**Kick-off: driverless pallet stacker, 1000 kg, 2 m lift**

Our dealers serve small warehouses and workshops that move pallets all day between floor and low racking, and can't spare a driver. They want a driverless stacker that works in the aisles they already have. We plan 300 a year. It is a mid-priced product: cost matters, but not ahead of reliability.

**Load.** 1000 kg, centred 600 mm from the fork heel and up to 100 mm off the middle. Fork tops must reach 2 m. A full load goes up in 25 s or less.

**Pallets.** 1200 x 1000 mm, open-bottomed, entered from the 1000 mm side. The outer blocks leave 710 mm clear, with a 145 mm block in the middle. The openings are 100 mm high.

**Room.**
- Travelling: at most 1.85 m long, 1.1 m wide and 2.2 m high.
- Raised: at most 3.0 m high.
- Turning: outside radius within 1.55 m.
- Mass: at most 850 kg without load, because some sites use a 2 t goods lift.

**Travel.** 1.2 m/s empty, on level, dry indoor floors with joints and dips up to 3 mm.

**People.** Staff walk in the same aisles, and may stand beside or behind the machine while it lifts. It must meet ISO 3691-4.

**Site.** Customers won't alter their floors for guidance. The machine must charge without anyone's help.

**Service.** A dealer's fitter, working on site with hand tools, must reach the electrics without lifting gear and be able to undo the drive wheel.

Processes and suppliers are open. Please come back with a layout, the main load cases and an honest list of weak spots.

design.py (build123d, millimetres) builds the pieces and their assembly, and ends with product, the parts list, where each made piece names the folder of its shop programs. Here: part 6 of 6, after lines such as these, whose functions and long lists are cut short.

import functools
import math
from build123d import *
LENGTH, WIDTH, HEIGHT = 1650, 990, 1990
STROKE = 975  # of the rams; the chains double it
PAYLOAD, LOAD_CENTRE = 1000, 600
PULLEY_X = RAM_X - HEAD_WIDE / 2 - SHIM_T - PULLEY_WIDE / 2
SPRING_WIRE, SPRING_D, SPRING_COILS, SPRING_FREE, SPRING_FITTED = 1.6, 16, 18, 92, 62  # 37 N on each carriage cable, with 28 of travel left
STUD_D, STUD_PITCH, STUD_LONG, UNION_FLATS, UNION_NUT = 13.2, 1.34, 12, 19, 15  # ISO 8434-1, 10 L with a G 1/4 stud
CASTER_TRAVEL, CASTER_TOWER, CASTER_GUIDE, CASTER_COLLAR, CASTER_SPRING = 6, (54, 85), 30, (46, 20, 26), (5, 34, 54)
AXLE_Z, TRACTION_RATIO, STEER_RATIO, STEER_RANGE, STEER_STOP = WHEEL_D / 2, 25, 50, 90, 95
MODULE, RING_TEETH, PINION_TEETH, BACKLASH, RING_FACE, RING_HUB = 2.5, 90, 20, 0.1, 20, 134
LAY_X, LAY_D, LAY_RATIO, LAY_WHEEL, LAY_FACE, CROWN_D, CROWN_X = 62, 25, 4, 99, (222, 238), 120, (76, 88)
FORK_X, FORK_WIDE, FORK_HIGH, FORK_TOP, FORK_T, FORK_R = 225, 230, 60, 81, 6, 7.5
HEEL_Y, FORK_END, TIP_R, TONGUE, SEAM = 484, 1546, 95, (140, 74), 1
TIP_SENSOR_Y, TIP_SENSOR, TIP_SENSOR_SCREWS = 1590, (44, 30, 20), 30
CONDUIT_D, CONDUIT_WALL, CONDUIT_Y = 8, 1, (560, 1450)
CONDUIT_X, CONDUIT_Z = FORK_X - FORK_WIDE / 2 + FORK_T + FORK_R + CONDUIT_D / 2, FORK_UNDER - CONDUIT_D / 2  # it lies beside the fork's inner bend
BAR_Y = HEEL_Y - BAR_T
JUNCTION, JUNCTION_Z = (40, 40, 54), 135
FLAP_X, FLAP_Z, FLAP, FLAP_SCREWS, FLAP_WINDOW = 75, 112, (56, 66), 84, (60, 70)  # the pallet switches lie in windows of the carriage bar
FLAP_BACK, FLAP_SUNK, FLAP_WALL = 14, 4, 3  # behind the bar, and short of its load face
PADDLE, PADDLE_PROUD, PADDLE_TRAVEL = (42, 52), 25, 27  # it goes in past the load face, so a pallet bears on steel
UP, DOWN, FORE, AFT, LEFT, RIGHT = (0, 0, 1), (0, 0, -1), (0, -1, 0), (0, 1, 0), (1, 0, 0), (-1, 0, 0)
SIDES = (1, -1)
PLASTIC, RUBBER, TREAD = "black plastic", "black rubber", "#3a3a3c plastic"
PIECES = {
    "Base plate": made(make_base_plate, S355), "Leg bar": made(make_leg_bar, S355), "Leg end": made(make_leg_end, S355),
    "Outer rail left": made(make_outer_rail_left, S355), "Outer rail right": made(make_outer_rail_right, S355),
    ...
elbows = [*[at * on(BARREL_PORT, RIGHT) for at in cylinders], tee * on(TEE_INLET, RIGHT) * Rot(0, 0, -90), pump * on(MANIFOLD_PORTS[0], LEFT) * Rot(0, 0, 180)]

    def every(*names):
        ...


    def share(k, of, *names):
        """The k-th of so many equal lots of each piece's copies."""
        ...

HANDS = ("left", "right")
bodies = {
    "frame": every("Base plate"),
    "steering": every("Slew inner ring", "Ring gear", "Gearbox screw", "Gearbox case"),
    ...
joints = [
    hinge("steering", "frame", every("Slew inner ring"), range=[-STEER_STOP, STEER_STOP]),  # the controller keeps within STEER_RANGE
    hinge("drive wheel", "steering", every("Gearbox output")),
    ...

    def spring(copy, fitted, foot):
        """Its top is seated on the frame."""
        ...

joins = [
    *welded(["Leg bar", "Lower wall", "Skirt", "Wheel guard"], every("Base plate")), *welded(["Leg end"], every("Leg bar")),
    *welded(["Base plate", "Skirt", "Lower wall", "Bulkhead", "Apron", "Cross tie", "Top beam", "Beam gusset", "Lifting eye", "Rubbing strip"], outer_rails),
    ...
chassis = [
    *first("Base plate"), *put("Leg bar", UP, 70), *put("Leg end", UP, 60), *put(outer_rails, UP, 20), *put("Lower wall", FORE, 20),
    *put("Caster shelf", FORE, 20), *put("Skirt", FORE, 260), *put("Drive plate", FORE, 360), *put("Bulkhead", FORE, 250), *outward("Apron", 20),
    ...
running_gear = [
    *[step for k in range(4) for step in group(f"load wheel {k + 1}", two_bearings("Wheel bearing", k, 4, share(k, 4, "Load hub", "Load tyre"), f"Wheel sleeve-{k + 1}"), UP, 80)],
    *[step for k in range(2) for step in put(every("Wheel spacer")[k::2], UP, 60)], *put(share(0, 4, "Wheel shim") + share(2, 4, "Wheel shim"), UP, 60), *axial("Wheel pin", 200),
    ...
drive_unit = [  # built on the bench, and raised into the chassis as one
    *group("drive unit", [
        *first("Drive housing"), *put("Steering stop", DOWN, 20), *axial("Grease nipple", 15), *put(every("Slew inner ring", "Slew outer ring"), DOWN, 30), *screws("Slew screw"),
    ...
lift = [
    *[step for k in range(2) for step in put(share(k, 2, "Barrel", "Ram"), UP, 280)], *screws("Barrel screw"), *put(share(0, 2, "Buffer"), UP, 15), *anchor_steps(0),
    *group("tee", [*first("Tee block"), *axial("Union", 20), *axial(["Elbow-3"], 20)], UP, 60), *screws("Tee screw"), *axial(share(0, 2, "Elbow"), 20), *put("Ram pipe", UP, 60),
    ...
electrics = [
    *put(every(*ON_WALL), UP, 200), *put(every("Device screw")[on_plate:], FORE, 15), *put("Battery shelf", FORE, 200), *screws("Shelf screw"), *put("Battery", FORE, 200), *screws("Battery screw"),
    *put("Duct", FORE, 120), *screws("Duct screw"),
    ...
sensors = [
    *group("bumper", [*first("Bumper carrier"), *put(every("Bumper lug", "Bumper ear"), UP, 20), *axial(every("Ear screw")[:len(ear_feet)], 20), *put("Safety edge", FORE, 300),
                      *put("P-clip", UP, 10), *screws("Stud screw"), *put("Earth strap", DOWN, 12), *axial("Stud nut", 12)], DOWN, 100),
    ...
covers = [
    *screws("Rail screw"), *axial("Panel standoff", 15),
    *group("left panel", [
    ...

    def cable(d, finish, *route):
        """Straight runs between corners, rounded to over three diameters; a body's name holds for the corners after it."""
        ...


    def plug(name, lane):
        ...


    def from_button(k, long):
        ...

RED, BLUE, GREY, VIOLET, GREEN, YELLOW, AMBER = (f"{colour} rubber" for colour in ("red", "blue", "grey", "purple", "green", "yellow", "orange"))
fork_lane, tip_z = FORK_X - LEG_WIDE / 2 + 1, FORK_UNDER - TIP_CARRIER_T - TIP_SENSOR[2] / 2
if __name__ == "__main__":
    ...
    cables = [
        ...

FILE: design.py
        cable(4, GREY, *from_button(6, 16), *plug("Rim outer", 200)),
        cable(4, GREY, *from_button(7, 16), *plug("Rim right", 190)),
        # Tip sensors and pallet switches
        *[cable(4, RUBBER, "carriage", *[(s * x, y, z) for x, y, z in (
            (fork_lane, BAR_Y - 30, JUNCTION_Z - JUNCTION[1] / 2), (fork_lane, BAR_Y - 30, CONDUIT_Z), (fork_lane, HEEL_Y + 6, CONDUIT_Z), (CONDUIT_X, HEEL_Y + 40, CONDUIT_Z),
            (CONDUIT_X, CONDUIT_Y[1] + 14, CONDUIT_Z), (CONDUIT_X, CONDUIT_Y[1] + 50, tip_z), (FORK_X, CONDUIT_Y[1] + 50, tip_z), (FORK_X, TIP_SENSOR_Y - TIP_SENSOR[1] / 2, tip_z))]) for s in SIDES],
        *[cable(4, RUBBER, "carriage", *[(s * x, BAR_Y - FLAP_BACK / 2, JUNCTION_Z) for x in (PULLEY_X - JUNCTION[0] / 2, FLAP_X + FLAP[0] / 2)]) for s in SIDES]]

    in_port = lambda elbow: list((elbow * Pos(0, 0, 2 - STUD_LONG)).position)

    product = {
        "name": "Driverless pallet stacker, 1000 kg, 2 m lift",
        "yearly": 300,
        "pieces": {name: words for name, (_, words) in PIECES.items()},
        "bodies": bodies,
        "joins": joins,
        "joints": joints,
        "stops": [
            {"joint": "mast", "at": 0, "between": ["Ram-1", "Barrel-1"]}, {"joint": "mast", "at": STROKE, "between": ["Ram-1", "Barrel-1"]},
            {"joint": "carriage", "at": 0, "between": ["Roller plate-1", "Buffer-1"]}, {"joint": "carriage", "at": STROKE, "between": ["Roller plate-1", "Buffer-3"]},
            *[{"joint": "steering", "at": s * STEER_STOP, "between": ["Gearbox case-1", stop]} for s, stop in zip(SIDES, every("Steering stop"))],
            *[{"joint": f"{hand} paddle", "at": at, "between": share(k, 2, "Pallet paddle", "Pallet switch")} for k, hand in enumerate(HANDS) for at in (0, PADDLE_TRAVEL)],
            *[{"joint": f"{hand} caster travel", "at": s * CASTER_TRAVEL, "between": share(k, 2, "Caster slider", "Caster plate")} for k, hand in enumerate(HANDS) for s in SIDES]],
        "springs": [
            *[spring(f"Caster spring-{k + 1}", CASTER_SPRING[2], f"{hand} caster slider") for k, hand in enumerate(HANDS)],
            *[spring(copy, SPRING_FITTED, "frame") for copy in every("Cable spring")]],
        "couples": [
            {"follows": "gearbox shaft", "drive": "drive wheel", "ratio": -TRACTION_RATIO / LAY_RATIO, "between": ["Gearbox shaft-1", "Gearbox output-1"], "unit": True},
            {"follows": "traction rotor", "drive": "gearbox shaft", "ratio": -LAY_RATIO, "between": ["Gearbox input-1", "Gearbox shaft-1"], "unit": True},
            {"follows": "pinion", "drive": "steering", "ratio": -RING_TEETH / PINION_TEETH, "between": ["Pinion-1", "Ring gear-1"]},
            {"follows": "steering rotor", "drive": "pinion", "ratio": STEER_RATIO, "between": ["Steering rotor-1", "Steering shaft-1"], "unit": True},
            {"follows": "carriage", "drive": "mast", "ratio": 1, "cable": True}],  # the two leaf chains, which also turn the sheaves
        "rolls": {"along": FORE, "driven_by": "drive wheel", "wheels": [
            ["drive wheel", "Drive tyre-1"], *[[f"load wheel {k}", f"Load tyre-{k}"] for k in (1, 2, 3, 4)], *[[f"{hand} caster wheels", f"Caster wheels-{k + 1}"] for k, hand in enumerate(HANDS)]]},
        "drives": [
            {"joint": "drive wheel", "by": ["Motor stator-1", "Motor rotor-1"], "rated": 102, "peak": 278, "speed": 695, "brake": True, "with": "steering"},  # 1.2 m/s on a worn tyre
            {"joint": "steering", "by": ["Steering motor-1", "Steering rotor-1"], "rated": 150, "peak": 400, "speed": 75},
            # The rated load needs 121 bar at rest, 132 rising (1 % lost in the rollers, 2 in the chains, 4 in the seals) and 136 at the pump; the relief valve starts to pass at 153
            {"joint": "mast", "by": ["Barrel-1", "Ram-1"], "rated": 27700, "peak": 31400, "speed": 68, "brake": True}],
        "tools": [{"on": "Carriage bar-1", "at": [0, HEEL_Y + LOAD_CENTRE, FORK_TOP], "payload_kg": PAYLOAD}],
        "carries": [{"on": every("Fork"), "newtons": 9.81 * PAYLOAD}],
        "cables": cables,
        "order": chassis + running_gear + drive_unit + lift + electrics + sensors + covers,  # weldments are coated before anything is screwed on
        "show": [
            {"move": {"drive wheel": -360}, "seconds": 1.5}, {"move": {"mast": STROKE}, "seconds": 2}, {"move": {"drive wheel": 0}, "seconds": 1.5},
            {"move": {"steering": STEER_RANGE}, "seconds": 1}, {"move": {"steering": 0, "mast": 0}, "seconds": 2}],
        "spec": {"size": [LENGTH, WIDTH, HEIGHT], "grams": 715000, "volts": 48, "mates": [["Screen holder-1", "VESA 75"]],
                 "flows": [{"of": "hydraulic oil", "bar": 170, "in": in_port(elbows[-1]), "out": in_port(at), "bore": 5} for at in elbows[:2]]},
    }
